# Six-axis robot arm with vial gripper

## Who needs it
We rent out glazed bench cells in which a six-axis robot arm carries capped glass vials. Each unit changes hands every few weeks. Renters write their own programs and run joints past the end of travel, and our staff put the arm right between hires.

## Volume
- 500 arms a year.

## What it must do
- Payload 3 kg with the gripper included, its centre of mass up to 100 mm beyond the tool flange and 60 mm off its axis.
- Reach 630 mm from shoulder axis to wrist centre.
- Set a vial upright on the mounting surface, 500 to 650 mm from the waist axis, over at least 300° of waist turn.
- Tip the hand 90° either way with the gripper fitted.
- Speed: at least 350°/s at the waist, shoulder and elbow, and 500°/s at the three wrist axes.
- Return to a taught point within ±0.05 mm.

## Hard use
- On power loss, the arm holds its posture and the gripper holds its vial.
- A joint that overruns at full speed and load is stopped by the arm itself. Afterwards, only quickly changed parts may need replacing.
- No cable outside the arm between base and forearm.
- Staff can take the gripper off in one piece, and reset every joint's zero with hand gauges.

## Limits
- At most 35 kg with gripper, without the controller.
- The controller is a separate cabinet on 230 V single phase. The arm may draw 1.25 kW.

## What it mates with
- Cell: four M8 threads on a 236 mm square, and two 6 mm dowels 242 mm apart on a centre line.
- Tools: ISO 9409-1-40-4-M6.
- Vials: 20 mm across, 139 mm high with a 23 mm cap, up to 70 g filled.

# The design

## What 3 kg at 630 mm asks of the joints

I split the reach into a 350 mm upper arm and a 280 mm forearm, with the shoulder 365 mm above the table. Placing a vial at 500 mm then takes 51° of shoulder, 104° of elbow and 26° of bend. At 650 mm it takes 66°, 61° and 52°.

Stretched level, with estimated link masses, the shoulder holds (6.5·0.20 + 3·0.43 + 2·0.58 + 1·0.65 + 3·0.81)·9.81 = 67 N m. The stretched arm has about 3.9 kg m², so at 450°/s it brings ½·3.9·7.85² = 120 J into a stop.

## One plane, and motors beside their joints

| Choice | Alternative | Why it loses |
|---|---|---|
| Arm in the waist's plane, forked over a post | Shoulder set forward for more swing | The bench task uses 51° to 66°; the plain arm swings from -65° to 95° |
| Motor beside the shoulder, with a belt | Motor in line with the reducer | From the output face, 42 mm right of centre, 46 + 120 mm ends 124 mm to the left; the cheek cover ends at 94 mm |
| Frameless roll motor round a hollow shaft | Housed 100 W motor in line | It is 84 mm long; fork root to roll seam is 53 mm |
| Strain wave reducers | Planetary gearheads | One arc minute of play moves the wrist 630·0.00029 = 0.18 mm |

## Torque, axis by axis

| Axis | Motor | Total ratio | Holding, N m | Rated / peak, N m | Speed |
|---|---|---|---|---|---|
| Waist | 400 W | 32/20·51 = 81.6 | none | 70 / 130 | 430°/s |
| Shoulder | 400 W | 80 | 67 | 75 / 160 | 450°/s |
| Elbow | 200 W | 28/20·50 = 70 | 23 | 32 / 65 | 500°/s |
| Roll | 100 W | 50 | 5.8 | 11 / 23 | 600°/s |
| Bend | 100 W | 20/32·80 = 50 | 5.8 | 7.4 / 12 | 600°/s |
| Flange | 50 W | 50 | 1.8 | 4.4 / 8.3 | 900°/s |

The shoulder's rating comes from its motor: 1.27·80·0.75 = 76 N m. Its reducer's input turns at 6000 rpm, so it runs in oil, with level and drain plugs in the post's back.

## Joints held on both sides

The shoulder's reducer drives the right leg of the upper arm. The left leg rides on a 55 x 90 mm ball bearing, 90 mm from the reducer's output face. Eight M8 screws on a 42 mm circle carry the peak torque at 160/(8·0.021) = 0.95 kN each. Friction holds this: an M8 of class 8.8, tightened to about 17 kN, takes 0.15·17 = 2.6 kN.

The elbow uses the same input housing and bearings. Its fork plates are up to 11 mm thick and run 2 mm clear of the arm's 64 mm spine and 1 mm clear of the side plates. The 42 mm wrist turns in a 45 mm slot, between a flat reducer and a hollow stub that passes the wires.

## Stopping an arm that overruns

**Waist.** A lug on the turret meets a hardened dog that slides 20 mm between two polyurethane springs. The mean force is 120/0.020 = 6 kN. A fixed post with 4 mm of rubber would see 30 kN.

**Shoulder.** Two buffers at each end squeeze by 44% of 13 mm, or 5.7 mm. They sit only 38 mm and 63.5 mm along the arm from the axis, so their forces are high. At full speed they are too high, which stays open until the longer buffers under "To be done next" are drawn.

**Elbow.** One 20 x 8 mm buffer at each end sits on a slanted pad, and two ribs back the spine's wall where it lands.

## A gripper that closes by itself

One pinion, module 0.8 with 18 teeth, moves both racks. A spring under each guide rod's head closes its jaw with 0.29 N/mm·16 mm = 4.6 N. With 0.3 of friction the pads hold 2·0.3·4.6 = 2.8 N, against 0.7 N for a full vial. Each jaw opens 5 mm, and the open fingers pass over the cap with 2.5 mm to spare.

## Belts left, wires right

The harness rises through an acetal sleeve in the waist, crosses shoulder and elbow in free bends on the right, and passes the roll through a sleeve of 12 mm bore. Plugs part it in the base and under the right arm cover, so one section can be changed alone. The wires lie loose where they twist and in braid where they pass an edge. The tool's loop starts at a socket under the forearm.

## Materials and processes at 500 a year

| Pieces | Material | Process | What it asks of the shape |
|---|---|---|---|
| Base, turret, post, upper arm, elbow housing, forearm | A356-T6 | Sand casting, milling | 1° draft, stock on seats |
| Waist plate, wrist housing, motor plates, stop blocks, gripper body | 6061-T6 | Milling | Related bores in one set-up |
| Input and roll motor housings, wrist stub | 6061-T6 | Turning | Coaxial seats in one chucking |
| Input and roll shafts | C45 | Turning, hardening, grinding | Hard tracks under the seals |
| Stop dog | 42CrMo4 | Milling, hardening | Flanks that lie flat on the lug |
| Cheek and side plates | 5052, 3 mm | Laser cutting | Flat, with tapped holes |
| Side covers, rear housing | ABS, mostly 2.5 mm | Injection moulding | Draft, screw wells |
| Tool hood | TPU, 2 mm | Injection moulding | A taper toward its floor |
| Cable duct and lid, roll motor cover | PA12 | Powder printing | Undercuts are free |
| Cable sleeves | Acetal | Turning | Smooth bores |
| Tool flange, racks, guide rods | Stainless 303 | Turning | Round outlines; teeth, threads and slots come after |

Die casting would suit the large links' walls, but this volume doesn't carry six sets of dies. Motors, reducers, bearings, belts, seals and sockets are bought.

## Assembly and service

1. The dog and its springs go into the base, then the waist drive on its plate, then the turret.
2. The post comes with its reducer in it. The upper arm drops over it, and the cartridge slides in from the left.
3. The elbow housing follows in the same way, with the roll drive already inside.
4. Forearm, wrist and flange drive come next, then the harnesses, covers and tool.

For service, the soft hood rolls down to bare the four flange screws, and the gripper leaves whole once its loop is unplugged. With the covers off, gauge pins set axes 1 to 5. A gauge from the wrist's index plate sets the flange.

## Check against the brief

| Target | Verdict |
|---|---|
| 3 kg payload | Met standing still: 67 of 75 N m at the shoulder. Fast repeated work at full reach needs pauses, and the motor's heat inside the closed rear housing is to be tested |
| 630 mm reach | Met: 350 + 280 |
| Vial at 500 to 650 mm, 300° of waist | Met: both ends lie inside all ranges; waist 340° |
| Hand tips 90° with gripper | Met but for the tool's cable: the controller's zone ends at ±102°, where the hood nears the forearm. At -90° the forearm can press on the tool's cable loop, whose path has to change to clear it before release, and whose wear is to be tested |
| 350 and 500°/s | Met by gearing with light loads: the slowest are 430 and 600°/s. Missed with 3 kg: with the hand down at 630 mm, 350°/s tilts the flange's bearing with 3·6.1²·0.63·0.12 = 8.4 N m, against 6.6. The controller's cap on acceleration holds the waist to √(6.5/0.63) = 3.2 rad/s or 184°/s there, and roll and bend to √(6.5/0.19) = 5.85 rad/s or 335°/s. With the arm stretched, it holds the shoulder to √(6.5/0.81) = 2.83 rad/s or 162°/s, and the elbow to √(6.5/0.46) = 3.76 rad/s or 215°/s |
| ±0.05 mm | To be tested |
| Posture held without power | Met: the shoulder's brake holds 1.3·80 = 104 N m against 67; the other brakes have more in hand |
| Vial held without power | Met at rest: 2.8 N against 0.7 N. A stop from full speed is to be tested |
| Overrun, waist and elbow | Missed with the full payload, which overloads the flange's bearing; the buffers' stiffness is to be tested |
| Overrun, roll, bend and flange | Missed: roll and flange have no stops, and with the gripper on, its hood meets the forearm before the bend reaches its pads |
| Overrun, shoulder | Missed at full speed |
| No outside cable | Met from base to forearm |
| Gripper off whole, zeros by gauge | Met: four M6 screws and one plug free the gripper, and all six axes have gauge holes |
| 35 kg | Met by estimate, 31.2 kg; to be weighed |
| 230 V, 1.25 kW | Met by a cap in the controller on the arm's total draw, losses included: the motors' ratings alone add up to 1,250 W. Moves that load all axes are slower for it. The draw is to be tested |
| Cell, flange and vial sizes | Met in nominal size: 9 mm holes on a 236 mm square, 6 mm dowel holes 242 mm apart; four M6 on a 40 mm circle; pads for 20 mm, opening past the 23 mm cap. Both dowel holes in the base are round; one must become a slot, so that an error in spacing can't jam them |

**The shoulder's miss.** At full speed each buffer peaks at an estimated 24 kN, above the static rating of the leg's bearing. At the front, the pair tips the turret with 2·24·0.0635 = 3 kN m. That puts 2·3050/(16·0.0385) = 9.9 kN on the outermost M4 waist screw, above the yield load of even a class 12.9 screw. Bearings, reducers and these screws need inspection after such a crash. I expect the bearing to stay within its rating up to about 60% of full speed, which a drop test must confirm.

**The flange's bearing.** It allows 6.6 N m of tilt. A 3 kg load takes 3·9.81·√(0.12² + 0.06²) = 3.9 N m standing still, so the controller caps acceleration at about 6.5 m/s² with full payload. At the waist springs' peak of 16 kN, a crash slows the load at about 16000·0.08/3.9·0.81 = 270 m/s², which tilts the bearing with 3·270·0.12 = 97 N m. The flange's reducer may then need replacing, and a shoulder crash loads it harder still.

**The harness.** It twists through 340° at the waist and 400° at the roll. Its life there is to be tested.

**To be done next.** None of this is in the model that follows; all four points hold up its release.

1. Give the shoulder's stops the waist's 20/80 = 0.25 rad of travel, at least 63.5 mm from the axis: buffers 0.25·63.5/0.44 = 36 mm high instead of 13 mm take (36 - 13)/63.5 = 0.36 rad or 21° of swing at the front, which leaves 74° for the 66° needed, and more at the rear, where the motor is in the way. With gravity's 67·0.25 = 17 J on top of the 120 J, they tip the turret with 16·0.08·137/120 = 1.46 kN m and pull the outermost waist screw with 2·1460/(16·0.0385) = 4.7 kN; whether the waist's bearing takes this tilt must still be checked.
2. Fit a flange reducer whose bearing takes the brief's speeds at all axes and the hardest waist, shoulder or elbow crash with 3 kg. Its size has to be worked out together with thicker elbow buffers, and its weight and length use up some of the 8 N m that the shoulder has in hand and of the bend's 1.6 N m, so both sums must be done again.
3. Add sliding dogs at roll and flange, and a buffer that stops the bend between the 90° needed and the 102° where the hood nears the forearm. Their strokes have to be worked out, and the wrist may grow.
4. Lead the tool's cable loop clear of the forearm at -90° of bend, and make one of the base's two dowel holes a slot.

design.py (build123d, millimetres) builds the pieces and their assembly, and ends with product, the parts list, where each made piece names the folder of its shop programs. Part 1 of 5:

FILE: design.py
"""Six-axis robot arm, 3 kg and 630 mm, with an electric vial gripper."""

import functools
import math
from typing import NamedTuple

from build123d import *


# Links and pose. A link's z runs along it, x to its front, y to the robot's left: belts run on the left, wires on the right.
SHOULDER_HEIGHT, UPPER_ARM, FOREARM, WRIST = 365, 350, 280, 80
WAIST, SHOULDER, ELBOW, BEND = -33, 28, 51, 101
SHOULDER_RANGE = (-65, 95)
WAIST_REACH, ELBOW_REACH = 170, 122.5  # each way
DRAFT, STOCK, COVER_WALL, LEAD_IN = 1, 2.5, 2.5, 0.4
SEAM, CAST_SEAM = 0.5, 1  # beside a machined or moulded edge; beside a cast one
SLIP, TIGHT, SHAFT_TIGHT = 0.02, 0.015, 0.01  # on the diameter: play of pilots; interference of journals and keys, and of the small bearings on their shafts
CLOSE = 0.01  # play of the bearings' outer rings, which slide, and of the pilots that centre a wave generator
SLOPE = math.tan(math.radians(DRAFT))

# Base
BASE_SIDE, BASE_TOP, BASE_CORNER, BASE_WALL = 210, 215, 9, 6
FOOT_SIDE, FOOT_THICK, FOOT_BOLT = 260, 14, 118
LID_SEAT, LID_BOLT, LID_DOWEL, GUSSET_THICK, GUSSET_LEG = 203, 88, 72, 14, 46
FLOOR_SIDE, FLOOR_SEAT, FLOOR_BOLT, SHEET = 228, 5, 107, 2
PANEL_FACE, PANEL_STOCK, PANEL_MID, PANEL_THICK = 111, 5, 100, 4
PANEL, PANEL_WINDOW, PANEL_BOLT = (172, 150), (146, 124), (79, 58)
POWER_SOCKET, SIGNAL_SOCKET, EARTH_STUD = (-20, -38), (52, -38), (62, -12)
BOARD, BOARD_MID, BOARD_BOLT, BOARD_PILLAR = (120, 56, 1.6), 28, (55, 23), 10
BRACKET_FACE, BRACKET_WIDE, BRACKET_FOOT, BRACKET_HIGH, BASE_CLIP = 6.5, 36, 30, 55, 45
BRACKET_THICK, BRACKET_BEND, FRAME_EARTH = 3, 4, (-27, 96, 46)

# Waist drive, heights above the floor
WAIST_RING, WAIST_RING_LONG, WAIST_RING_BOLTS, WAIST_RING_SEAT = 110, 20, 102, 205
WAIST_HUB, WAIST_HUB_BOLTS, WAIST_HUB_TOP = 85, 77, 220
WAIST_SHAFT, WAIST_BORE, WAIST_PULLEY, WAIST_CENTRES = 36, 29, 151, 64.3
MOTOR_PLATE, MOTOR_PLATE_BOLT, PILLAR = (100, 60, 6), (42, 20), 60

# Waist stop: the turret's lug meets a steel dog that slides between two buffers. Its stroke takes the 120 J of the loaded arm at full speed and reach.
STOP_RADIUS, STOP_LUG, STOP_ANGLE = 80, 12, WAIST_REACH + 1.5
DOG_LONG, DOG_NECK, DOG_TOP, DOG_STROKE, DOG_PLAY = 48, (22, 18), 229, 20, 0.4
DOG_BUFFER, DOG_PRELOAD, DOG_WAY, DOG_LEDGE = (25, 50), 0.5, 29, (83, 59, 168)  # the ledge's half length, front and underside

# Turret, from the shoulder axis
SKIRT_R, SKIRT_BOTTOM, SKIRT_TOP, SKIRT_EDGE, SKIRT_HEM = 109, -148, -102, 8, 3
LEDGE_X, LEDGE_TOP, LEDGE_NOTCH = 80, -83, (46, 4)
CHEEK_R, CHEEK_IN, CHEEK_OUT, CHEEK_EDGE, SIDE_PLATE = 80, 69, 91, 16, 3
DECK_X, DECK_BOTTOM, DECK_TOP, DECK_BOLT, DECK_DOWEL = 72, -96, -84, (36, 55), 66
TUB_R, TUB_FLOOR, DECK_NOTCH, NOTCH_EDGE, CHANNEL_FLOOR = 56, -137, (30, -43), 2, -104
POST_R, POST_BAND, POST_SIDE_R, POST_HALF = 66, 25, 62, 40
BLOCK, BLOCK_MID, BLOCK_BOLT = (42, 37, 18), -65, (15, 13)
REAR_X, REAR_FRONT, REAR_TOP, REAR_HALF, REAR_EAR = -160, -89.5, -36, 91, -66
REAR_CORNER, EAR_SLANT = 22, 30
EAR_IN, EAR_WALL = 68, 2  # an ear's inner wall, at the hem; it stands between the upper arm and the belt, which wanders from flange to flange
ROOF_KNEE, ROOF_FALL = -134, 11  # between the ears the roof falls away under the upper arm
SHOULDER_CENTRES, SHOULDER_MOTOR_DROP, SHOULDER_MOTOR_FACE, SHOULDER_PULLEY = 147.5, 80, 56, 72
SHOULDER_BELT_SLANT = math.degrees(math.asin(SHOULDER_MOTOR_DROP / SHOULDER_CENTRES))
SHOULDER_MOTOR = (-SHOULDER_CENTRES * math.cos(math.radians(SHOULDER_BELT_SLANT)), -SHOULDER_MOTOR_DROP)
MOTOR_SUNK, MOTOR_TROUGH, TROUGH_PAD = 10, (51, 140), (120, 156)  # the motor lies in a trough of the shelf
SHOULDER_OUTPUT, SHOULDER_SEAT, PLATE_WINDOW = -42, 26, 98
MOTOR_BRACKET, MOTOR_BRACKET_BOLT = (60, 10), 17
CHEEK_SCREWS = [(-52, -72), (58, -78), (0, 68)]
CHEEK_PLATE_SCREWS = [(x, -90) for x in (-50, -22, 22, 42)]

# Shoulder stops: two buffers at each end take the 125 J of the loaded arm at full speed and reach. After their stroke it meets metal, and no cover.
SHOULDER_BUFFER, BUFFER_BEVEL, BUFFER_FACE, BUFFER_Y = (26, 22, 13), 2, 71.6, 54
BUFFER_REACH, SHOULDER_HARD_STOPS = (38, 63.5), (-73, 100.3)  # at the rear and at the front

# Upper arm, from the shoulder axis
ARM_R, ARM_TOP_R, ARM_HALF, ARM_WALL = 72, 62, 68, 5
ARM_CROWN, ARM_CROWN_WIDE, ARM_EDGE = 4, 34, 13
ARCH_HALF, ARCH_TOP, ARCH_CORNER = 43, 101, 26
COVER_START, SLOT_START, COVER_IN = 148, 178, 46
SPINE_HALF, HEAD_R, NOTCH_HALF, NOTCH_START, NOTCH_R = 32, 54, 21, 320, 52.5
ELBOW_CENTRES, ELBOW_MOTOR_FACE, ELBOW_PULLEY, ELBOW_OUTPUT, ELBOW_SEAT = 165, 39, 50, -33, 17
ELBOW_MOTOR, MOTOR_WINDOW = UPPER_ARM - ELBOW_CENTRES, 64
CAP_WINDOW, CAP_CORNER = ELBOW_MOTOR + 33, 18  # the side plates just pass the motor's case as it slides in its slots, and leave no gap for a finger
ARM_PLATE_SCREWS = [(-38, 230), (38, 230), (0, 268)]
ARM_COVER_SCREWS = [(-57, 162), (57, 162), (-22, 400.5), (22, 400.5)]

# Elbow housing and forearm, from the elbow axis
ELBOW_R, NOSE_R, FORE_HALF, FORE_FACE = 58, 49, 54, 45
FORE_CROWN, FORE_CROWN_WIDE, FORE_EDGE = 2.5, 22, 6
FORK_GAP, FORK_ROOT, SWELL, ROLL_SEAM = 34, 112, (114, 145), 165
WRIST_GAP, WRIST_SLOT = 22.5, [(60, 196), (25, 234.5), (-25, 234.5), (-60, 196)]
FORE_WALL, FORE_BACK, BEND_SEAT, STUB_SEAT, SLEEVE_SEAT = 4, 172, 29, -33, 15
BEND_CENTRES, BEND_BELT_SLANT, BEND_MOTOR_FACE, BEND_MOTOR_WALL, BEND_MOTOR_PAD, BEND_PULLEY = 81, 13, 35, 40, 45, 41
BEND_MOTOR = (-BEND_CENTRES * math.sin(math.radians(BEND_BELT_SLANT)), FOREARM - BEND_CENTRES * math.cos(math.radians(BEND_BELT_SLANT)))
FORE_COVER_SCREWS = [(-43, 176), (43, 176), (0, 321)]
DUCT_HALF, DUCT_START, DUCT_END, DUCT_SCREW, WEDGE_SCREW, WEDGE_TIP = 8, 27, 106, (15, 70), (36, 106.5), 70
ROLL_BODY, ROLL_RING, ROLL_RING_BOLTS, ROLL_HUB, ROLL_HUB_BOLTS = 66, 80, 74, 64, 54
ROLL_ENCODER, ROLL_BRAKE, ROLL_BACK, ROLL_STATOR, ROLL_SEAT, ROLL_PLATE, ROLL_GEAR = 88, 96, 110, 121, 137, 141, 147
BEND_RING, BEND_RING_BOLTS, BEND_SCREW_BOSS, BEND_PILOT, BEND_HUB_BOLTS = 70, 64, 8, 54, 42
TIE_POST, TOOL_SOCKET = (15, 215), (50.5, -35, 196)
ELBOW_BUFFER, ELBOW_PAD = 103, 24  # along the spine from the elbow; width of its seat

# Wrist, from the bend axis
WRIST_R, WRIST_HALF, WRIST_NOSE = 44, 21, 42
FLANGE_GEAR, FLANGE_HUB, FLANGE_GEAR_BOLTS, FLANGE_HUB_BOLTS, STUB_BOLTS = 48, 68, 46, 17, 57
FLANGE_RIM, FLANGE_BOLTS, FLANGE_RECESS = 50, 40, 25  # ISO 9409-1-40-4-M6
SLANT_START, NOSE_HALF, INDEX_PLATE, INDEX_BOLT = 18, 23, (24, 28), (8.5, 10.5)
WRIST_SLANT = [(math.sqrt(WRIST_R**2 - SLANT_START**2), SLANT_START), (NOSE_HALF, WRIST_NOSE)]

# Zeros: with the covers off and a joint at 0, a gauge pin passes through a reamed hole of one link into one of the next.
WAIST_PIN, WAIST_ZERO, ZERO_PIN, ZERO_DEEP = 6, 96, 4, 8
SHOULDER_ZERO, ELBOW_ZERO, ROLL_ZERO, BEND_ZERO = (0, 55.5), (0, -51.5), (30, -37), (39, 0)  # from each axis

# Bezel rings: outside, inside
SHOULDER_RING, ELBOW_RING, WRIST_RING, RING_THICK, RING_SUNK = (70, 52), (50, 36), (39, 28), 1, 1
DOME_RISE = 0.06  # of the cover inside a ring, as a share of its diameter

# Tool, from the wrist centre with z up
SPACER_END = -192
SPACER_TUBE, SPACER_NECK, SPACER_PILOT, SPACER_BORE, SPACER_FLOOR, SPACER_BOLTS, SPACER_DOWEL = 29, 26, 8, 18, -168, 18, (9.5, 0)
HOOD_TOP, HOOD_RIM, HOOD_HALF = -53, (-65, -61.5), (34, 25)
HOOD_REAR, HOOD_FRONT, HOOD_SCREW = (-46, -19), (38, 35), (22, 12)
HOOD_STUDS = [(-12, -151), (0, -151), (12, -151), (-12, -174), (12, -174)]
HOOD_WALL, HOOD_BRACKET, HOOD_FOOT, HOOD_TAB = 2, 3, (-16, 40), (32, -146)  # the bracket's thickness; its foot's end and width; its tab's width and top
HOOD_TIE, HOOD_TIE_SLANT = (12, -31.5, -95), 45
GRIP_X, GRIP_BODY, GRIP_TOP = 66, (46, 55, 33), -224
ROD, ROD_SPREAD, RACK_Z, GUIDE_Z, STROKE = 8, 10.5, -236, -249, 5
JAW_IN, JAW_OUT, JAW_WIDE, JAW_TOP = 28, 36, 36, -228
FINGER_TOP, FINGER_HIGH = -258, 20
MODULE, PINION_TEETH = 0.8, 18
VIAL_X, VIAL_D, VIAL_TOP, VIAL_BOTTOM, PAD = 108, 20, -196, -335, 1.5
READER, READER_X, STRAP_X, STRAP_WIDE, TOOL_PLATE = (40, 40, 50), 11, 10, 10, 8

# Drive parts, to their catalogues
CUP_UNIT = {  # strain wave units with a crossed roller bearing
    25: dict(flange=107, body=86, length=46, bolts=96, count=10, pilot=67, hub=63, circle=42, screw=8, bore=20),
    20: dict(flange=93, body=72, length=38, bolts=82, count=8, pilot=56, hub=52, circle=32, screw=6, bore=14),
}
CARTRIDGE_PILOT, CARTRIDGE_FLANGE, CARTRIDGE_BOLTS, CARTRIDGE_LONG, CAP_BOLTS = 67, 88, 78, 28, 42
SUPPORT_BEARING, INPUT_BEARING, ROLL_BEARING, STUB_BEARING = (55, 90, 11), (15, 28, 7), (20, 32, 7), (40, 68, 9)  # 16011, 6902, 6804, 16008
LOCATING_BEARING, NIP = (15, 32, 9), 0.2  # 6002; it stands proud of its seat, so that the cap clamps it
SUPPORT_SEAT, STUB_BORE = SUPPORT_BEARING[1] + CLOSE, STUB_BEARING[1] + CLOSE
MOTOR_PILOT, MOTOR_BOLTS, MOTOR_SHAFT = 50, 70, 14  # 60 square servo face
WAVE_SPRING, PULLER_CLAW = 1.5, 8  # fitted height of the small bearings' springs; width of the notches behind the large ones
CLIP_BORE, DUCT_BORE = {"Waist": 8.5, "Arm": 8, "Motor": 4.5}, (8.5, 7.2)
BUFFER, BUFFER_STUD, STOP_PAD = (20, 8), (6, 6), (12, 2)
CIRCLIP, INPUT_CIRCLIP = (37.5, 1.75, 4.4, 2.5), (14.3, 1, 3.2, 1.7)  # DIN 471 40 and 15: groove, thickness, width, eyes
ROLL_CIRCLIP = (19.36, 0.46, 1.4, 2)  # light ring VSM-20, without eyes: groove, thickness, width, gap
OIL_PLUG, SEALING_RING = (10, 8, 14, 3), (14, 10.2, 1)  # DIN 908 M10x1: thread, its length, collar, its height; DIN 7603 A
WASHER = {4: (9, 4.3, 0.8), 5: (10, 5.3, 1)}  # ISO 7089
PITCH = {2: 0.4, 3: 0.5, 4: 0.7, 5: 0.8, 6: 1, 8: 1.25, 10: 1, 12: 1}  # M10 and M12 are the fine threads of the oil plugs and the tool socket
CLEAR = {2: 2.4, 3: 3.4, 4: 4.5, 5: 5.5, 6: 6.6, 8: 9}

UP, DOWN, LEFT, RIGHT, FRONT, BACK = (0, 0, 1), (0, 0, -1), (0, 1, 0), (0, -1, 0), (1, 0, 0), (-1, 0, 0)


# ---------------------------------------------------------------- features


class Hole(NamedTuple):
    """A hole from its mouth inward. A tapped one has the thread's major diameter and depth."""

    at: tuple
    way: tuple
    d: float
    depth: float
    kind: str = "drill"
    blind: bool = False
    sink: tuple = None  # counterbore: diameter, depth
    cone: float = 0  # countersink: diameter
    passage: float = 0  # the depth to which a port's core goes on

    @property
    def core(self):
        return round((self.d - PITCH[self.d]) * 20) / 20

    @property
    def core_depth(self):
        return self.passage or self.depth + 2 * PITCH[self.d]

    def point(self, depth):
        return Vector(self.at) + Vector(self.way) * depth


def tapped(m, depth, spots, way, blind=True):
    return [Hole(at, way, m, depth, "tap", blind) for at in spots]


def cleared(m, depth, spots, way, sink=None, cone=0):
    return [Hole(at, way, CLEAR[m], depth, sink=sink, cone=cone) for at in spots]


def reamed(d, depth, spots, way, blind=True, sink=None):
    return [Hole(at, way, d, depth, "ream", blind, sink) for at in spots]


def rod(d, start, end, d_end=None):
    """A cylinder, or a cone, between two points."""
    start, way = Vector(start), Vector(end) - Vector(start)
    plane = Plane(start, z_dir=way)
    return Solid.make_cone(d / 2, d_end / 2, way.length, plane) if d_end else Solid.make_cylinder(d / 2, way.length, plane)


def boss(d, tip, root):
    """A round boss or pocket of diameter d at its tip, with draft toward its root."""
    return rod(d, tip, root, d + 3 * SLOPE * (Vector(root) - Vector(tip)).length)


def cut(*shapes):
    add(list(shapes), mode=Mode.SUBTRACT)


def drill(holes):
    cut(*[rod(h.d, h.at, h.point(h.depth)) for h in holes])
    more = [rod(h.core, h.at, h.point(h.core_depth)) for h in holes if h.kind == "tap" and h.blind]
    more += [rod(h.d - 0.2, h.at, h.point(h.depth + 1)) for h in holes if h.kind == "ream" and h.blind]
    more += [rod(h.sink[0], h.point(-0.01), h.point(h.sink[1])) for h in holes if h.sink]
    more += [rod(h.cone, h.at, h.point((h.cone - h.d) / 2), h.d) for h in holes if h.cone]
    more += [rod(h.core, h.point(h.passage), h.point(h.passage + 0.27 * h.core), h.core / 10) for h in holes if h.passage]
    if more:
        cut(*more)


def circle(d, count, start=0, centre=(0, 0)):
    """Spots on a bolt circle: a count of evenly spaced ones, or a list of angles."""
    angles = [start + 360 * k / count for k in range(count)] if isinstance(count, int) else count
    return [(centre[0] + d / 2 * math.cos(math.radians(a)), centre[1] + d / 2 * math.sin(math.radians(a))) for a in angles]


def corners(a, b, centre=(0, 0)):
    return [(centre[0] + i * a, centre[1] + k * b) for i, k in ((1, 1), (-1, 1), (-1, -1), (1, -1))]


def shifted(spots, by):
    return [(x + by[0], y + by[1]) for x, y in spots]


def at_z(z, spots):
    return [(x, y, z) for x, y in spots]


def at_y(y, spots):
    return [(x, y, z) for x, z in spots]


def on_plane(plane, spots, height=0):
    return [tuple(plane.from_local_coords((x, y, height))) for x, y in spots]


def level(z):
    return Plane.XY.offset(z)


def side(y):
    """The plane at y on which a sketch's x and y are the link's x and z."""
    return Plane.XZ.offset(-y)


def block(x, y, z):
    return Solid.make_box(abs(x[1] - x[0]), abs(y[1] - y[0]), abs(z[1] - z[0]), Plane((min(x), min(y), min(z))))


def outline(points, radius=0):
    """A face through points; a third figure rounds that corner, else radius does."""
    with BuildSketch() as sketch:
        add(Face(Wire.make_polygon([p[:2] for p in points])))
        for p in points:
            if r := p[2] if len(p) > 2 else radius:
                fillet(sketch.vertices().sort_by_distance((*p[:2], 0))[0], r)
    return sketch.sketch.face()


def panel(wide, high, radius, centre=(0, 0)):
    return outline(corners(wide / 2, high / 2, centre), radius)


def chamfered_square(across, corner, radius=0):
    half, short = across / 2, across / 2 - corner
    return outline([(half, -short), (half, short), (short, half), (-short, half), (-half, short), (-half, -short), (-short, -half), (short, -half)], radius)


def slot(wide, travel, centre, angle=0):
    with BuildSketch() as sketch:
        with Locations(centre):
            SlotCenterToCenter(travel, wide, rotation=angle)
    return sketch.sketch.face()


def link_outline(r0, r1, z0, z1):
    """Two rounds and their tangents."""
    lean = math.asin((r0 - r1) / (z1 - z0))
    a, b = (r0 * math.cos(lean), z0 + r0 * math.sin(lean)), (r1 * math.cos(lean), z1 + r1 * math.sin(lean))
    with BuildSketch() as sketch:
        with BuildLine():
            Line(a, b)
            ThreePointArc(b, (0, z1 + r1), (-b[0], b[1]))
            Line((-b[0], b[1]), (-a[0], a[1]))
            ThreePointArc((-a[0], a[1]), (0, z0 - r0), a)
        make_face()
    return sketch.sketch.face()


def prism(face, way, long, taper=0):
    face = face if face.normal_at().dot(Vector(way)) > 0 else -face
    return Solid.extrude_taper(face, Vector(way) * long, taper) if taper else Solid.extrude(face, Vector(way) * long)


def along_y(face, y0, y1, taper=0):
    return prism(side(y0) * face, LEFT if y1 > y0 else RIGHT, abs(y1 - y0), taper)


def along_z(face, z0, z1, taper=0):
    return prism(level(z0) * face, UP if z1 > z0 else DOWN, abs(z1 - z0), taper)


def both(solid):
    return [solid, solid.mirror(Plane.XZ)]


def crowned(r0, r1, z0, z1, y0, y1, crown, wide, edge, inset=0):
    """A link's side from y0 to y1 over two rounds and their tangents: a drafted wall, a soft edge and a shallow crown. inset gives the room under a wall of that thickness."""
    with BuildLine(Plane.XY) as rim:  # x from the outline outward
        corner = (-inset - SLOPE * (y1 - crown - inset - y0), y1 - inset - crown * (1 - inset / wide) ** 2)
        Line((-inset + SLOPE * min(inset, y0), y0 - min(inset, y0)), corner)
        TangentArc((-wide, y1 - inset), corner, tangent=(1, 0))
        fillet(rim.vertices().sort_by_distance((*corner, 0))[0], edge - inset)
    lean, faces = math.degrees(math.asin((r0 - r1) / (z1 - z0))), []
    tangent = Vector(0, 0, (z1 - z0) * math.cos(math.radians(lean)))
    for line in rim.edges():
        for r, z, start, turn, way in ((r0, z0, -lean, 180 + 2 * lean, 1), (r1, z1, 180 + lean, 180 - 2 * lean, -1)):
            placed = Pos(0, 0, z) * Rot(Y=start) * Pos(r, 0, 0) * line
            faces += [Face.revolve(placed, turn, Axis((0, 0, z), LEFT)), Face.extrude(placed, (tangent * way).rotate(Axis.Y, -way * lean))]
    borders = ShapeList(e for f in faces for e in f.edges()).filter_by(lambda e: abs((e @ 0).Y - (e @ 1).Y) < 1e-6).group_by(Axis.Y)
    body = Solid(Shell(faces + [Face(Wire(borders[0])), Face(Wire(borders[-1]))]))
    return body.fix()


def half_section(points, edge=LEAD_IN):
    """A turned piece's half section through (diameter, z), its outside corners chamfered."""
    pts = [Vector(d / 2, z) for d, z in points]
    turning = sum(a.cross(b).Z for a, b in zip(pts, pts[1:] + pts[:1]))
    out = []
    for a, b, c in zip(pts[-1:] + pts[:-1], pts, pts[1:] + pts[:1]):
        u, v = b - a, c - b
        sharp = edge and b.X > 0 and u.cross(v).Z * turning > 0 and abs(u.dot(v)) < 1e-6 and min(u.length, v.length) > 2.4 * edge
        out += [b - u.normalized() * edge, b + v.normalized() * edge] if sharp else [b]
    return Face(Wire.make_polygon([(p.X, 0, p.Y) for p in out]))


def lead_in(d, mouth, way, size=LEAD_IN):
    return rod(d + 2 * size, mouth, Vector(mouth) + Vector(way) * size, d)


def ring_groove(ring, z, face):
    return boss(ring[0] + 0.4, (0, face - RING_SUNK, z), (0, face + 1, z)) - boss(ring[1] - 0.5, (0, face + 1, z), (0, face - RING_SUNK, z))


def dome(ring, z, face, inset=0):
    """The raised centre of a bezel ring, or the room under it."""
    r, rise = ring[1] / 2 - 1, DOME_RISE * ring[1]
    with BuildPart() as cap:
        with BuildSketch(level(z)):
            with BuildLine():
                TangentArc((0, face - inset + rise), (r, face - inset), tangent=(1, 0))
                Polyline((r, face - inset), (0, face - inset), (0, face - inset + rise))
            make_face()
        revolve(axis=Axis((0, 0, z), LEFT))
    return cap.part


def bezel_seat(ring, z, face):
    """A cover's groove for a bezel ring, round a domed centre."""
    cut(ring_groove(ring, z, face))
    add(dome(ring, z, face))
    cut(dome(ring, z, face, COVER_WALL))


def wells(spots, seat):
    return [boss(6.2, (x, seat, z), (x, seat + 20, z)) for x, z in spots]


def screw_wells(spots, foot, seat, skin):
    """A cover's bosses from its skin down to the face that it is screwed to, each with a well for the head."""
    add([boss(9, (x, foot, z), (x, foot + 25, z)) & skin for x, z in spots])
    cut(*wells(spots, seat))
    cut(*[boss(CLEAR[3], (x, seat, z), (x, foot, z)) for x, z in spots])


# ---------------------------------------------------------------- base

LID_SCREWS, LID_DOWELS = corners(LID_BOLT, LID_BOLT), [(94, LID_DOWEL), (-LID_DOWEL, -94)]
LID_FRONT_SCREWS = [(k * 63, -96) for k in (-1, 1)]
FLOOR_SCREWS = corners(FLOOR_BOLT, 70)
PANEL_SCREWS = corners(*PANEL_BOLT, (0, PANEL_MID))
BASE_HOLES = (
    tapped(8, GUSSET_THICK, at_z(LID_SEAT, LID_SCREWS), DOWN, blind=False)
    + tapped(5, GUSSET_THICK, at_z(LID_SEAT, LID_FRONT_SCREWS), DOWN, blind=False)
    + reamed(6, 8, at_z(LID_SEAT, LID_DOWELS), DOWN)
    + cleared(8, FOOT_THICK, at_z(0, corners(FOOT_BOLT, FOOT_BOLT)), UP)
    + reamed(6, FOOT_THICK, at_z(0, [(-121, 0), (121, 0)]), UP, blind=False)
    + tapped(4, 7, at_z(FLOOR_SEAT, FLOOR_SCREWS), UP)
    + tapped(4, 12, at_y(PANEL_FACE, PANEL_SCREWS), RIGHT, blind=False)
    + tapped(4, 6, [FRAME_EARTH], RIGHT)
)


BASE_FOOT = BASE_SIDE + 2 * SLOPE * LID_SEAT


def base_outside(stock=0):
    """The base as cast before its core, with stock on its foot, its rim and its connector pad."""
    with BuildPart() as body:
        add(along_z(panel(BASE_FOOT, BASE_FOOT, BASE_CORNER + SLOPE * LID_SEAT), 0, LID_SEAT + stock, DRAFT))
        pad = PANEL_FACE + PANEL_STOCK
        add(along_z(outline([(-92, 90), (92, 90), (92, pad, 3), (-92, pad, 3)]), 0, PANEL_MID + PANEL[1] / 2 + 2, DRAFT))
        add(along_z(panel(FOOT_SIDE, FOOT_SIDE, 12), -stock, FOOT_THICK, DRAFT))
        fillet([e for e in body.edges().filter_by_position(Axis.Z, FOOT_THICK - 0.1, FOOT_THICK + 0.1) if max(abs(e.center().X), abs(e.center().Y)) < FOOT_BOLT], 3)
    return body.part


def base_room(stock=0):
    """The hollow, with a gusset across each corner of its mouth, a ledge for the waist stop and a boss for the earth."""
    with BuildPart() as room:
        add(along_z(panel(BASE_FOOT - 2 * BASE_WALL, BASE_FOOT - 2 * BASE_WALL, 8), -stock, LID_SEAT - GUSSET_THICK, DRAFT))
        add(along_z(chamfered_square(BASE_SIDE - 2 * BASE_WALL, GUSSET_LEG, 8), LID_SEAT - GUSSET_THICK - 1, LID_SEAT + stock, DRAFT))
        half, front, under = DOG_LEDGE
        cut(along_z(panel(2 * half, 60, 8, (0, front + 30)), under, LID_SEAT + stock))
        cut(along_y(panel(16, 28, 7, (FRAME_EARTH[0], FRAME_EARTH[2] - 6)), FRAME_EARTH[1] - 11, PANEL_FACE))
    return room.part


def dog_way(stock=0):
    """Square in section, so that the round buffers have room to bulge."""
    return panel(DOG_LONG + 2 * (DOG_BUFFER[1] - DOG_PRELOAD - stock), DOG_WAY - 2 * stock, 4.5, (0, STOP_RADIUS))


def make_base():
    with BuildPart() as part:
        add(base_outside())
        cut(base_room())
        cut(along_z(panel(FLOOR_SIDE + 1, FLOOR_SIDE + 1, 14), 0, FLOOR_SEAT))
        cut(block((-100, 100), (PANEL_FACE, 140), (PANEL_MID - PANEL[1] / 2 - 2, LID_SEAT)))
        cut(along_y(panel(*PANEL_WINDOW, 10, (0, PANEL_MID)), FRAME_EARTH[1], PANEL_FACE))
        cut(along_z(dog_way(), LID_SEAT, LID_SEAT - DOG_WAY))
        drill(BASE_HOLES)
    return part.part


WAIST_RING_SCREWS, WAIST_HUB_SCREWS = circle(WAIST_RING_BOLTS, 12), circle(WAIST_HUB_BOLTS, 16, 11.25)
PILLARS = corners(*MOTOR_PLATE_BOLT, (0, -WAIST_CENTRES))
LID_EDGE, LID_BORE, LID_DOWEL_DEEP = 5, WAIST_HUB + 3, 6
WAIST_PLATE_HOLES = (
    cleared(8, BASE_TOP - LID_SEAT, at_z(BASE_TOP, LID_SCREWS), DOWN, sink=(15, 8))
    + cleared(5, BASE_TOP - LID_SEAT, at_z(BASE_TOP, LID_FRONT_SCREWS), DOWN)
    + reamed(6, LID_DOWEL_DEEP, at_z(LID_SEAT, LID_DOWELS[:1]), UP)
    + tapped(4, BASE_TOP - WAIST_RING_SEAT, at_z(WAIST_RING_SEAT, WAIST_RING_SCREWS), UP, blind=False)
    + tapped(5, 8, at_z(LID_SEAT, PILLARS), UP)
    + reamed(WAIST_PIN, ZERO_DEEP, [(-WAIST_ZERO, 0, BASE_TOP)], DOWN)
)


def lid_dowel_slot():
    """The second dowel only clocks the plate."""
    return slot(6 + SLIP, 1, LID_DOWELS[1], 45)


def dog_slot():
    """Its ends limit the stop dog's stroke."""
    return panel(DOG_NECK[0] + 2 * DOG_STROKE, DOG_NECK[1] + 2 * DOG_PLAY, 4.5, (0, STOP_RADIUS))


def make_waist_plate():
    with BuildPart() as part:
        with BuildSketch(level(LID_SEAT)):
            RectangleRounded(BASE_SIDE, BASE_SIDE, BASE_CORNER)
            Circle(LID_BORE / 2, mode=Mode.SUBTRACT)
        extrude(amount=BASE_TOP - LID_SEAT)
        fillet(part.faces().sort_by(Axis.Z)[-1].outer_wire().edges(), LID_EDGE)
        cut(rod(WAIST_RING, (0, 0, LID_SEAT), (0, 0, WAIST_RING_SEAT)))
        cut(lead_in(WAIST_RING, (0, 0, LID_SEAT), UP))
        cut(along_z(lid_dowel_slot(), LID_SEAT, LID_SEAT + LID_DOWEL_DEEP))
        cut(along_z(dog_slot(), LID_SEAT, BASE_TOP))
        drill(WAIST_PLATE_HOLES)
    return part.part


DOG_LEVELS = (LID_SEAT - DOG_WAY, LID_SEAT - DOG_PLAY / 2, BASE_TOP + 1, DOG_TOP)


def dog_outlines():
    """Slider, neck and finger. The finger's flanks lie flat on the lug."""
    slant = math.radians(180 - STOP_ANGLE)
    flank = [((STOP_RADIUS + y) * math.tan(slant) - STOP_LUG / 2 / math.cos(slant), y) for y in (-DOG_NECK[1] / 2, DOG_NECK[1] / 2)]
    return panel(DOG_LONG, DOG_WAY - DOG_PLAY, 1.5), panel(*DOG_NECK, 4.5), outline(flank + [(-x, y) for x, y in flank[::-1]], 2)


def make_stop_dog():
    """Greased; the waist plate keeps it in its way."""
    with BuildPart() as part:
        for face, bottom, top in zip(dog_outlines(), DOG_LEVELS, DOG_LEVELS[1:]):
            extrude(level(bottom) * face, top - bottom, dir=UP)
    return part.part


# ---------------------------------------------------------------- turret

TURRET_SEAT, TURRET_PARTING, OVER_DOG = WAIST_HUB_TOP - SHOULDER_HEIGHT, SKIRT_TOP - SKIRT_EDGE, DOG_TOP + 2 - SHOULDER_HEIGHT
SHELF_HALF, SHELF_END = REAR_HALF - COVER_WALL - 0.2, REAR_X + COVER_WALL + 1
DECK_SCREWS, DECK_DOWELS = corners(*DECK_BOLT), [(DECK_DOWEL, 0), (-DECK_DOWEL, 10)]
SLEEVE_SCREWS, SLEEVE_D, SLEEVE_BORE, SLEEVE_LONG = circle(40, 2), 27, 20, 90
REAR_SCREWS = [(x, SKIRT_TOP - SKIRT_EDGE / 2) for x in (-133, -98)]
MOTOR_BRACKET_SCREWS = [(SHOULDER_MOTOR[0] + k * MOTOR_BRACKET_BOLT, SHOULDER_MOTOR_FACE + MOTOR_BRACKET[1] / 2) for k in (-1, 1)]
MARK_SLOT, MARK_Z, MARK_LINE = (28, 8, 4), -115, (1.8, 1.2)
LIFTING_HOLE, LIFTING_FACE, LIFTING_SEAT = (68, -128), 77, 24  # DIN 580 M6 eyes for the guy lines; the sling goes through the upper arm's arch, above the centre of mass
LIFTING_DISH, DISH_FLOOR, DISH_CORNER = 38, LIFTING_FACE + 4, 4  # the eye's 36 mm ring turns in it
TROUGH_UNDER, BRACKET_FLOOR = TURRET_PARTING - MOTOR_SUNK, SKIRT_TOP - MOTOR_SUNK
BRACKET_SEAT = TROUGH_UNDER + 1.6  # milled, for the washers under the shelf
TURRET_HOLES = (
    cleared(4, TUB_FLOOR - TURRET_SEAT, at_z(TURRET_SEAT, WAIST_HUB_SCREWS), UP)
    + tapped(3, TUB_FLOOR - TURRET_SEAT, at_z(TURRET_SEAT, SLEEVE_SCREWS), UP, blind=False)
    + tapped(8, 16, at_z(DECK_BOTTOM, DECK_SCREWS), DOWN)
    + reamed(6, 7, at_z(DECK_BOTTOM, DECK_DOWELS), DOWN)
    + tapped(3, 7, at_y(SHELF_HALF, REAR_SCREWS), RIGHT)
    + tapped(3, 7, at_y(-SHELF_HALF, REAR_SCREWS), LEFT)
    + tapped(6, 14, at_y(LIFTING_FACE, [LIFTING_HOLE]), RIGHT)
    + tapped(6, 14, at_y(-LIFTING_FACE, [LIFTING_HOLE]), LEFT)
    + reamed(WAIST_PIN, SKIRT_TOP - OVER_DOG, [(0, -WAIST_ZERO, OVER_DOG)], UP, blind=False)
)


def beside_arm(angle, along, off):
    """A spot along the side that the upper arm leans to and square to it, from the axis, with the shoulder at this angle."""
    lean = math.radians(abs(angle)) - math.asin((ARM_R - ARM_TOP_R) / UPPER_ARM)
    return math.copysign(1, angle) * (along * math.sin(lean) + off * math.cos(lean)), along * math.cos(lean) - off * math.sin(lean)


LEG_R, BUFFER_SEAT, SEAT_CORNER = ARM_R - SLOPE * ARCH_HALF, BUFFER_FACE + SHOULDER_BUFFER[2], 3.2


def ledges():
    """The deck's block. Its top slopes at the front, so that the upper arm lands flat on that ledge"""
    plan, joint = panel(2 * LEDGE_X + 1, 2 * CHEEK_IN - 1, 2), Plane.YZ.offset(DECK_X - 5)
    with BuildPart() as front:
        add(along_z(plan, TURRET_PARTING, LEDGE_TOP + 30, DRAFT))
        cut(along_y(outline([beside_arm(SHOULDER_HARD_STOPS[1], *spot) for spot in corners(120, LEG_R)]), -100, 100))
        fillet(front.faces().sort_by(Axis.Z)[-1].edges(), 1.2)
        split(bisect_by=joint, keep=Keep.TOP)
    with BuildPart() as rear:
        add(along_z(plan, TURRET_PARTING, LEDGE_TOP, DRAFT))
        fillet(rear.faces().sort_by(Axis.Z)[-1].edges(), 1.2)
        split(bisect_by=joint, keep=Keep.BOTTOM)
    return [rear.part, front.part]


def skirt(grow=0, stock=0):
    r = SKIRT_R + grow
    with BuildPart() as body:
        add(rod(2 * r, (0, 0, TURRET_PARTING), (0, 0, SKIRT_TOP + grow), 2 * (r - SLOPE * SKIRT_EDGE)))
        fillet(body.edges().sort_by(Axis.Z)[-1], SKIRT_EDGE - 1)
        add(rod(2 * r, (0, 0, TURRET_PARTING), (0, 0, SKIRT_BOTTOM - stock), 2 * (r - SLOPE * (TURRET_PARTING - SKIRT_BOTTOM + stock))))
    return body.part


def tub(stock=0, top=LEDGE_TOP):
    with BuildPart() as room:
        add(boss(2 * TUB_R, (0, 0, TUB_FLOOR + stock), (0, 0, top)))
        fillet(room.edges().sort_by(Axis.Z)[0], 4)
    return room.part


def motor_trough(inset=0):
    """Its sides are cast at 45 degrees, like the motor's; its floor is milled."""
    return panel(*[size - 2 * inset for size in MOTOR_TROUGH], 19 - inset, (SHOULDER_MOTOR[0], -6))


def turret_casting(stock=0):
    """The turret as cast before its core: a skirt, a tub for the waist's flange, two ledges and the motor's shelf."""
    low = SKIRT_BOTTOM - 5
    with BuildPart() as hollow:
        add(boss(2 * SKIRT_R - 14, (0, 0, TURRET_PARTING), (0, 0, low)))
        cut(boss(2 * TUB_R + 10, (0, 0, low), (0, 0, TURRET_PARTING)))
        fillet(hollow.edges().group_by(Axis.Z)[-1], 3)
        cut(*[boss(22, (x, y, -122), (x, y, TURRET_PARTING)) for x, y in DECK_SCREWS])
        cut(boss(22, (-92, 45, TROUGH_UNDER), (-92, 45, TURRET_PARTING)))  # backs the corner of the motor bracket's seat
        cut(along_z(panel(56, STOP_LUG, 2, (82, 0)), TURRET_PARTING, low, DRAFT))  # the waist's stop lug
        cut(*both(along_z(panel(36, 40, 5, (LIFTING_HOLE[0] + 10, LIFTING_FACE - 1)), TURRET_PARTING, OVER_DOG, DRAFT)))
        cut(*both(along_z(Rot(Z=55) * panel(24, 42, 5, (SKIRT_R - 6, 0)), TURRET_PARTING, low, DRAFT)))  # backs the dish, outside the stop dog's way
        cut(along_z(panel(14, 30, 6, (0, -WAIST_ZERO - 8)), TURRET_PARTING, OVER_DOG, DRAFT))
    with BuildPart() as body:
        add(skirt(stock=stock))
        add(ledges())
        half, corner = SHELF_HALF + STOCK, REAR_CORNER + 10
        shelf = outline([(SHELF_END, -half, corner), (REAR_EAR, -half), (REAR_EAR, half), (SHELF_END, half, corner)])
        add(along_z(shelf, TURRET_PARTING, SKIRT_TOP, DRAFT))
        add(along_z(shelf, TURRET_PARTING, TROUGH_UNDER, DRAFT) & along_z(panel(*TROUGH_PAD, 6, (SHOULDER_MOTOR[0], 0)), TURRET_PARTING, TROUGH_UNDER, DRAFT))
        cut(along_z(motor_trough(), SKIRT_TOP, BRACKET_FLOOR + STOCK, 45))
        cut(along_z(panel(2 * (DECK_X + SEAM - stock), 200, 0), LEDGE_TOP + 1, DECK_BOTTOM + stock, DRAFT * bool(stock)))
        cut(hollow.part)
    return body.part


def tension_slots(wide):
    """For the shoulder's belt."""
    return [slot(wide, 3, spot) for spot in MOTOR_BRACKET_SCREWS]


def bracket_seat():
    """For the shoulder motor's flange, its screws and its bracket. It is open to the rear."""
    return panel(MOTOR_BRACKET[0] + 16, 27, 4.5, (SHOULDER_MOTOR[0] - 5, SHOULDER_MOTOR_FACE - 1))


def harness_channel():
    """Leads out of the tub under the post's foot."""
    return panel(DECK_NOTCH[0], 44, 10, (0, -TUB_R))


def mark_line():
    return slot(MARK_LINE[0], MARK_Z - SKIRT_BOTTOM, (0, (MARK_Z + SKIRT_BOTTOM) / 2 - 1), 90)


def lifting_dish():
    with BuildPart() as room:
        add(along_y(disc(LIFTING_DISH, LIFTING_HOLE), DISH_FLOOR, SKIRT_R))
        fillet(room.edges().sort_by(Axis.Y)[0], DISH_CORNER)
    return room.part


def make_turret():
    with BuildPart() as part:
        add(turret_casting())
        fillet(part.edges().group_by(Axis.Z)[0].filter_by(GeomType.CIRCLE).sort_by(SortBy.RADIUS)[-1], SKIRT_HEM)
        cut(tub())
        cut(rod(WAIST_HUB, (0, 0, SKIRT_BOTTOM), (0, 0, TURRET_SEAT)))
        cut(lead_in(WAIST_HUB, (0, 0, SKIRT_BOTTOM), UP), rod(SLEEVE_D + 0.2, (0, 0, TURRET_SEAT), (0, 0, TUB_FLOOR)))
        cut(block((DECK_X, 90), (-LEDGE_NOTCH[0] / 2, LEDGE_NOTCH[0] / 2), (LEDGE_TOP - LEDGE_NOTCH[1], LEDGE_TOP)))
        cut(*both(block((REAR_X, REAR_EAR + 2), (SHELF_HALF, 100), (TURRET_PARTING, SKIRT_TOP))))
        cut(*[along_z(face, SKIRT_TOP, BRACKET_FLOOR) for face in (motor_trough(MOTOR_SUNK), bracket_seat())])
        cut(*[along_z(face, BRACKET_FLOOR, TROUGH_UNDER) for face in tension_slots(CLEAR[5])])
        cut(*[along_z(face, BRACKET_SEAT, TROUGH_UNDER) for face in tension_slots(WASHER[5][0] + 3)])
        cut(along_z(harness_channel(), CHANNEL_FLOOR, DECK_BOTTOM))
        extrude(Plane.YZ.offset(SKIRT_R) * mark_line(), -MARK_LINE[1], mode=Mode.SUBTRACT)
        with BuildSketch(Plane.YZ.offset(SKIRT_R)):  # with the line under it, this recess marks the turret's front
            with Locations((0, MARK_Z)):
                SlotOverall(*MARK_SLOT[:2])
        extrude(amount=-MARK_SLOT[2], mode=Mode.SUBTRACT)
        cut(*both(lifting_dish()))
        cut(*both(rod(LIFTING_SEAT, *at_y(LIFTING_FACE, [LIFTING_HOLE]), *at_y(SKIRT_R, [LIFTING_HOLE]))))
        drill(TURRET_HOLES)
    return part.part


def cheek_outline(r, bottom):
    """Round about the shoulder axis, and straight down from it."""
    with BuildSketch() as sketch:
        with BuildLine():
            Polyline((-r, 0), (-r, bottom), (r, bottom), (r, 0))
            ThreePointArc((r, 0), (0, r), (-r, 0))
        make_face()
    return sketch.sketch.face()


def clip_reach(size):
    """From a clip's screw to the middle of its bundle: sideways, and off the face."""
    return CLIP_BORE[size] / 2 + 6, CLIP_BORE[size] / 2 + 1


def ring_screws(size, centre=(0, 0), turn=0):
    unit = CUP_UNIT[size]
    return circle(unit["bolts"], unit["count"], 180 / unit["count"] + turn, centre)


SHOULDER_WALL = SHOULDER_OUTPUT + CUP_UNIT[25]["length"]
CARTRIDGE_SCREWS = circle(CARTRIDGE_BOLTS, 4, 45)
BLOCK_FACE, BLOCK_SCREWS = POST_R - 2, corners(*BLOCK_BOLT, (0, BLOCK_MID))
POST_POCKETS = (CUP_UNIT[25]["flange"] + 3, CARTRIDGE_FLANGE + 8)
POST_CORES = [d - 7 for d in (*POST_POCKETS, CARTRIDGE_PILOT)]
OIL_FACE, OIL_SEAT, OIL_Y, OIL_LEVEL, OIL_DRAIN = 1.5 - POST_R, 17, 13, -11, -32  # the level port spills at the reducer's oil level; the drain cuts the sump's bottom
OIL_PORTS = [Hole((OIL_FACE, OIL_Y, z), FRONT, OIL_PLUG[0], 10, "tap", True, passage=deep) for z, deep in ((OIL_LEVEL, 36), (OIL_DRAIN, -OIL_FACE))]
OIL_CLOCKING = 9  # reducer and cartridge are turned opposite ways, so that their screws miss the drain
POST_REDUCER_HOLES = tapped(5, 12, at_y(SHOULDER_WALL, ring_screws(25, turn=OIL_CLOCKING)), LEFT)
POST_HOLES = (
    tapped(4, 11, at_y(SHOULDER_SEAT, circle(CARTRIDGE_BOLTS, 4, 45 - OIL_CLOCKING)), RIGHT)
    + cleared(8, 13, at_z(DECK_BOTTOM, DECK_SCREWS), UP)
    + reamed(6, 7, at_z(DECK_BOTTOM, DECK_DOWELS), UP)
    + reamed(ZERO_PIN, ZERO_DEEP, at_y(POST_HALF, [SHOULDER_ZERO]), RIGHT)
    + tapped(4, 8, at_y(CHEEK_IN, CHEEK_PLATE_SCREWS), RIGHT)
    + tapped(4, 8, at_y(-CHEEK_IN, CHEEK_PLATE_SCREWS), LEFT)
    + tapped(4, 8, [(BLOCK_FACE, y, z) for y, z in BLOCK_SCREWS], BACK)
)


def post_casting():
    """The shoulder post as cast: a cored drum for the reducer on a flat foot."""
    with BuildPart() as body:
        add(along_y(cheek_outline(POST_R, DECK_TOP - 3), 0, POST_BAND, DRAFT))
        fillet([e for e in body.edges().group_by(Axis.Y)[-1] if e.center().Z > DECK_TOP], 3)
        add(along_y(cheek_outline(POST_SIDE_R, DECK_TOP - 3), 0, POST_HALF, DRAFT))
        fillet([e for e in body.edges().group_by(Axis.Y)[-1] if e.center().Z > DECK_TOP], 2)
        foot = panel(2 * (DECK_X + STOCK + 1), DECK_TOP - DECK_BOTTOM + 2 * (STOCK + 1), 0, (0, (DECK_TOP + DECK_BOTTOM) / 2))
        add(along_y(foot, 0, CHEEK_IN + STOCK, DRAFT))
        cut(*[boss(22, (k * 40, 6, -66), (k * 40, POST_HALF, -66)) for k in (-1, 1)])
        cut(along_y(panel(40, 16, 7, (0, -70)), POST_HALF, 14, 1.5))
        mirror(about=Plane.XZ)
        cut(*[boss(d, (0, floor, 0), (0, mouth, 0)) for d, floor, mouth in zip(POST_CORES, (0, SHOULDER_SEAT + STOCK, 0), (-POST_HALF, POST_HALF, POST_HALF))])
    return body.part


def harness_notch(grow=0):
    return panel(DECK_NOTCH[0] + 2 * grow, 44 + 2 * grow, 10 + grow, (0, DECK_NOTCH[1] - 22))


def front_buffer_seat():
    """A step in the foot, parallel to the upper arm. The turret's ledge shuts its open end."""
    near, far, top = BUFFER_REACH[1] - SHOULDER_BUFFER[0] / 2, BUFFER_REACH[1] + 20, BUFFER_SEAT - 9
    return outline([beside_arm(SHOULDER_RANGE[1], *spot) for spot in ((near, BUFFER_SEAT), (far, BUFFER_SEAT), (far, top), (near, top))], SEAT_CORNER)

def make_shoulder_post():
    with BuildPart() as part:
        add(post_casting())
        add(block((-DECK_X, DECK_X), (-CHEEK_IN, CHEEK_IN), (DECK_BOTTOM, 100)), mode=Mode.INTERSECT)
        cut(*both(block((-80, 80), (POST_HALF + 2, 80), (DECK_TOP, 0))))
        cut(*both(along_y(front_buffer_seat(), POST_HALF + 2, CHEEK_IN)))
        cut(*[rod(OIL_SEAT, port.at, port.point(-3)) for port in OIL_PORTS])
        cut(rod(POST_POCKETS[0], (0, -POST_HALF, 0), (0, SHOULDER_WALL, 0)), rod(POST_POCKETS[1], (0, SHOULDER_SEAT, 0), (0, POST_HALF, 0)))
        cut(rod(CARTRIDGE_PILOT, (0, SHOULDER_WALL, 0), (0, SHOULDER_SEAT, 0)))
        cut(lead_in(CARTRIDGE_PILOT, (0, SHOULDER_SEAT, 0), RIGHT))
        cut(block((BLOCK_FACE, DECK_X + 1), (-CHEEK_IN, CHEEK_IN), (DECK_TOP, BLOCK_MID + BLOCK[1] / 2 + 1)))
        cut(along_z(harness_notch(), DECK_BOTTOM, DECK_TOP + 1), along_z(harness_notch(NOTCH_EDGE), DECK_BOTTOM, DECK_BOTTOM + 2 * NOTCH_EDGE, 45))
        drill(POST_HOLES + POST_REDUCER_HOLES + OIL_PORTS)
    return part.part


BLOCK_HOLES = cleared(4, BLOCK[2], at_z(BLOCK[2], corners(*BLOCK_BOLT)), DOWN, sink=(8, 5)) + reamed(14, BLOCK[2], [(0, 0, BLOCK[2])], DOWN, blind=False)


def make_mastering_block():
    """Its bore holds the target that a tracker follows round the waist when the robot is calibrated."""
    with BuildPart() as part:
        extrude(panel(*BLOCK[:2], 4), BLOCK[2])
        drill(BLOCK_HOLES)
    return part.part


STOP_WIDE, STOP_FOOT, STOP_LIP = 24, 9, 6
STOP_BLOCK_HOLES = cleared(8, STOP_FOOT, [(-DECK_BOLT[0], 0, DECK_TOP)], UP)


def shoulder_buffer_section():
    half, high = SHOULDER_BUFFER[0] / 2, SHOULDER_BUFFER[2]
    right = [(half - BUFFER_BEVEL, 0), (half, BUFFER_BEVEL), (half, high)]
    return right + [(-x, z) for x, z in right[::-1]]


def make_shoulder_buffer():
    """Polyurethane of 60 Shore D, bonded in its seat. The full stroke squeezes it by 44%, after which it is replaced."""
    with BuildPart() as part:
        extrude(side(0) * outline(shoulder_buffer_section()), SHOULDER_BUFFER[1] / 2, both=True)
    return part.part


def make_stop_block():
    """Stands under a screw of the post's foot, and holds a buffer between two lips, square to the upper arm's back. The outer lip is the hard stop."""
    toe, instep = 9 - DECK_BOLT[0], DECK_TOP + STOP_FOOT
    near, far = (BUFFER_REACH[0] + k * SHOULDER_BUFFER[0] / 2 for k in (-1, 1))
    overrun, spot = math.radians(SHOULDER_RANGE[0] - SHOULDER_HARD_STOPS[0]), functools.partial(beside_arm, SHOULDER_RANGE[0])
    seat = [spot(near - STOP_LIP, BUFFER_SEAT - 5), spot(near, BUFFER_SEAT - 5), (*spot(near, BUFFER_SEAT), SEAT_CORNER), (*spot(far, BUFFER_SEAT), SEAT_CORNER)]
    lip = [spot(along, LEG_R / math.cos(overrun) + along * math.tan(overrun)) for along in (far, far + STOP_LIP)]
    back = [(*spot(far + STOP_LIP, BUFFER_SEAT - 1), 3), (REAR_FRONT + 2, instep + 4, 6), (-DECK_X, instep - 4, SEAT_CORNER), (-DECK_X, DECK_TOP)]
    with BuildPart() as part:
        profile = outline([(toe, DECK_TOP), (toe, instep), (toe - 19, instep, SEAT_CORNER), *seat, *lip, *back])
        extrude(side(0) * profile, STOP_WIDE / 2, both=True)
        drill(STOP_BLOCK_HOLES)
    return part.part


def rear_body(inset=0):
    """The rear housing's outside, or its inside: a box over the motor with an ear at each side, the left one over the belt's way."""
    bottom, half = TURRET_PARTING - inset, REAR_HALF - inset + SLOPE * inset
    rear, ear = REAR_X + inset, EAR_IN + min(inset, EAR_WALL)
    with BuildPart() as box:
        add(along_z(outline([(rear, -half, REAR_CORNER - inset), (REAR_EAR + 20, -half), (REAR_EAR + 20, half), (rear, half, REAR_CORNER - inset)]), bottom, 20, DRAFT))
        roof = REAR_TOP - inset
        cut(along_y(outline([(-170, roof), (-115 + inset / 4, roof, 30 + inset), (-30 + inset / 4, roof + 85 * math.tan(math.radians(EAR_SLANT))), (-30, 40), (-170, 40)]), -100, 100))
        fillet([e for e in box.edges() if min((e @ t).Z for t in (0, 1)) > roof - 0.1 and e.center().X < REAR_EAR + 10], 9 - inset)
        middle = outline([(-170, roof + 0.01), (ROOF_KNEE, roof + 0.01), (REAR_FRONT - inset - 1, roof - ROOF_FALL + inset / 5, 10 - inset), (REAR_FRONT - inset + SEAM, bottom - 1), (0, bottom - 1), (0, 40), (-170, 40)])
        cut(along_y(middle, -100, 100) & along_z(panel(400, 2 * (ear + SLOPE * 150), 0), 40, bottom - 1, DRAFT))
    return box.part


def rear_moulding():
    with BuildPart() as part:
        add(rear_body())
        cut(rear_body(COVER_WALL))
        for x, half, top in ((REAR_EAR - 1, 100, 40), (-LEDGE_X - 1.5, CHEEK_IN + 7, 40), (REAR_FRONT - 5, 100, SKIRT_TOP + CAST_SEAM), (REAR_FRONT - 5, CHEEK_IN - 2, DECK_TOP)):
            cut(along_z(panel(-2 * x, 2 * half, 0), TURRET_PARTING, top, 0.6))  # gives way to the cheek covers, the plates, the skirt and the ledge
    return part.part


def make_rear_housing():
    with BuildPart() as part:
        add(rear_moulding())
        drill(REAR_HOLES)
    return part.part


REAR_HOLES = cleared(3, 4, at_y(REAR_HALF, REAR_SCREWS), RIGHT) + cleared(3, 4, at_y(-REAR_HALF, REAR_SCREWS), LEFT)
CHEEK_SEAT, ARM_COVER_SEAT, FORE_COVER_SEAT = CHEEK_IN + 12, COVER_IN + 12, FORE_FACE + 3


@functools.cache
def cheek_body(inset=0):
    return crowned(CHEEK_R, CHEEK_R, -130, 0, CHEEK_IN, CHEEK_OUT, ARM_CROWN, ARM_CROWN_WIDE, CHEEK_EDGE, inset)


def cheek_trim():
    """What the cheek cover gives way to: the skirt, the shelf and the rear housing's ear."""
    ear = [(REAR_EAR + SEAM, -130), (REAR_EAR + SEAM, -7), (-100, -7 - (100 + REAR_EAR) * math.tan(math.radians(EAR_SLANT))), (-100, -130)]
    return [skirt(CAST_SEAM), block((-100, 100), (50, 100), (-250, TURRET_PARTING)), along_y(outline(ear), 50, 100)]


def make_left_cheek_cover():
    with BuildPart() as part:
        add(cheek_body())
        cut(cheek_body(COVER_WALL))
        screw_wells(CHEEK_SCREWS, CHEEK_IN + SIDE_PLATE, CHEEK_SEAT, cheek_body(1))
        for trim in cheek_trim():
            cut(trim)
        bezel_seat(SHOULDER_RING, 0, CHEEK_OUT)
    return part.part


def make_right_cheek_cover():
    with BuildPart() as part:
        mirror(make_left_cheek_cover(), about=Plane.XZ)
    return part.part


# ---------------------------------------------------------------- upper arm

ELBOW_WALL = ELBOW_OUTPUT + CUP_UNIT[20]["length"]
HEAD_POCKETS = (CUP_UNIT[20]["flange"] + 2, CARTRIDGE_FLANGE + 4)
LEG_HUB, LEG_PAD, LEG_WINDOWS, O_RING_LEAD_IN = SHOULDER_OUTPUT - 8, 66, (104, 96), 1
SPINE_R = ARM_R - (ARM_R - ARM_TOP_R) * COVER_START / UPPER_ARM
SPINE_LEAN = math.asin((SPINE_R - HEAD_R) / (UPPER_ARM - COVER_START))
STOP_LANDING = UPPER_ARM + HEAD_R * math.sin(SPINE_LEAN) - ELBOW_BUFFER * math.cos(SPINE_LEAN)
STOP_RIB, STOP_RIB_TIP, STOP_RIB_PITCH = 5, 30, 18  # thickness; x of the free edge; between a pair
ELBOW_PLATE_SCREWS = corners(*MOTOR_PLATE_BOLT, (0, ELBOW_MOTOR))
UPPER_ARM_HOLES = (
    cleared(8, 8, at_y(LEG_HUB, circle(CUP_UNIT[25]["circle"], 8, 22.5)), LEFT)
    + reamed(CUP_UNIT[25]["bore"], 8, [(0, SHOULDER_OUTPUT, 0)], RIGHT, blind=False)
    + tapped(5, ELBOW_SEAT - ELBOW_WALL, at_y(ELBOW_WALL, ring_screws(20, (0, UPPER_ARM))), LEFT, blind=False)
    + tapped(4, ELBOW_SEAT - ELBOW_WALL, at_y(ELBOW_SEAT, circle(CARTRIDGE_BOLTS, 4, 45, (0, UPPER_ARM))), RIGHT, blind=False)
    + tapped(5, ELBOW_MOTOR_FACE - SPINE_HALF + ARM_WALL, at_y(ELBOW_MOTOR_FACE, ELBOW_PLATE_SCREWS), RIGHT, blind=False)
    + tapped(4, 9, at_y(COVER_IN, ARM_PLATE_SCREWS), RIGHT)
    + tapped(4, 9, at_y(-COVER_IN, ARM_PLATE_SCREWS), LEFT)
    + reamed(ZERO_PIN, ARM_HALF - ARCH_HALF, at_y(ARM_HALF, [SHOULDER_ZERO]), RIGHT, blind=False)
    + reamed(ZERO_PIN, ZERO_DEEP, at_y(SPINE_HALF, shifted([ELBOW_ZERO], (0, UPPER_ARM))), RIGHT)
)


@functools.cache
def arm_body(inset=0):
    """The left half of the upper arm's skin, which the casting and its covers share."""
    return crowned(ARM_R, ARM_TOP_R, 0, UPPER_ARM, 0, ARM_HALF, ARM_CROWN, ARM_CROWN_WIDE, ARM_EDGE, inset)


def arch(grow=0, reach=100):
    half, top = ARCH_HALF + grow, ARCH_TOP + grow
    return prism(Plane.YZ.offset(-reach) * outline([(-half, -reach), (half, -reach), (half, top, ARCH_CORNER + grow), (-half, top, ARCH_CORNER + grow)]), FRONT, 2 * reach)


def head_notch(reach=70):
    return block((-reach, reach), (-NOTCH_HALF, NOTCH_HALF), (NOTCH_START, UPPER_ARM + reach)) - rod(2 * NOTCH_R, (0, -30, UPPER_ARM), (0, 30, UPPER_ARM))
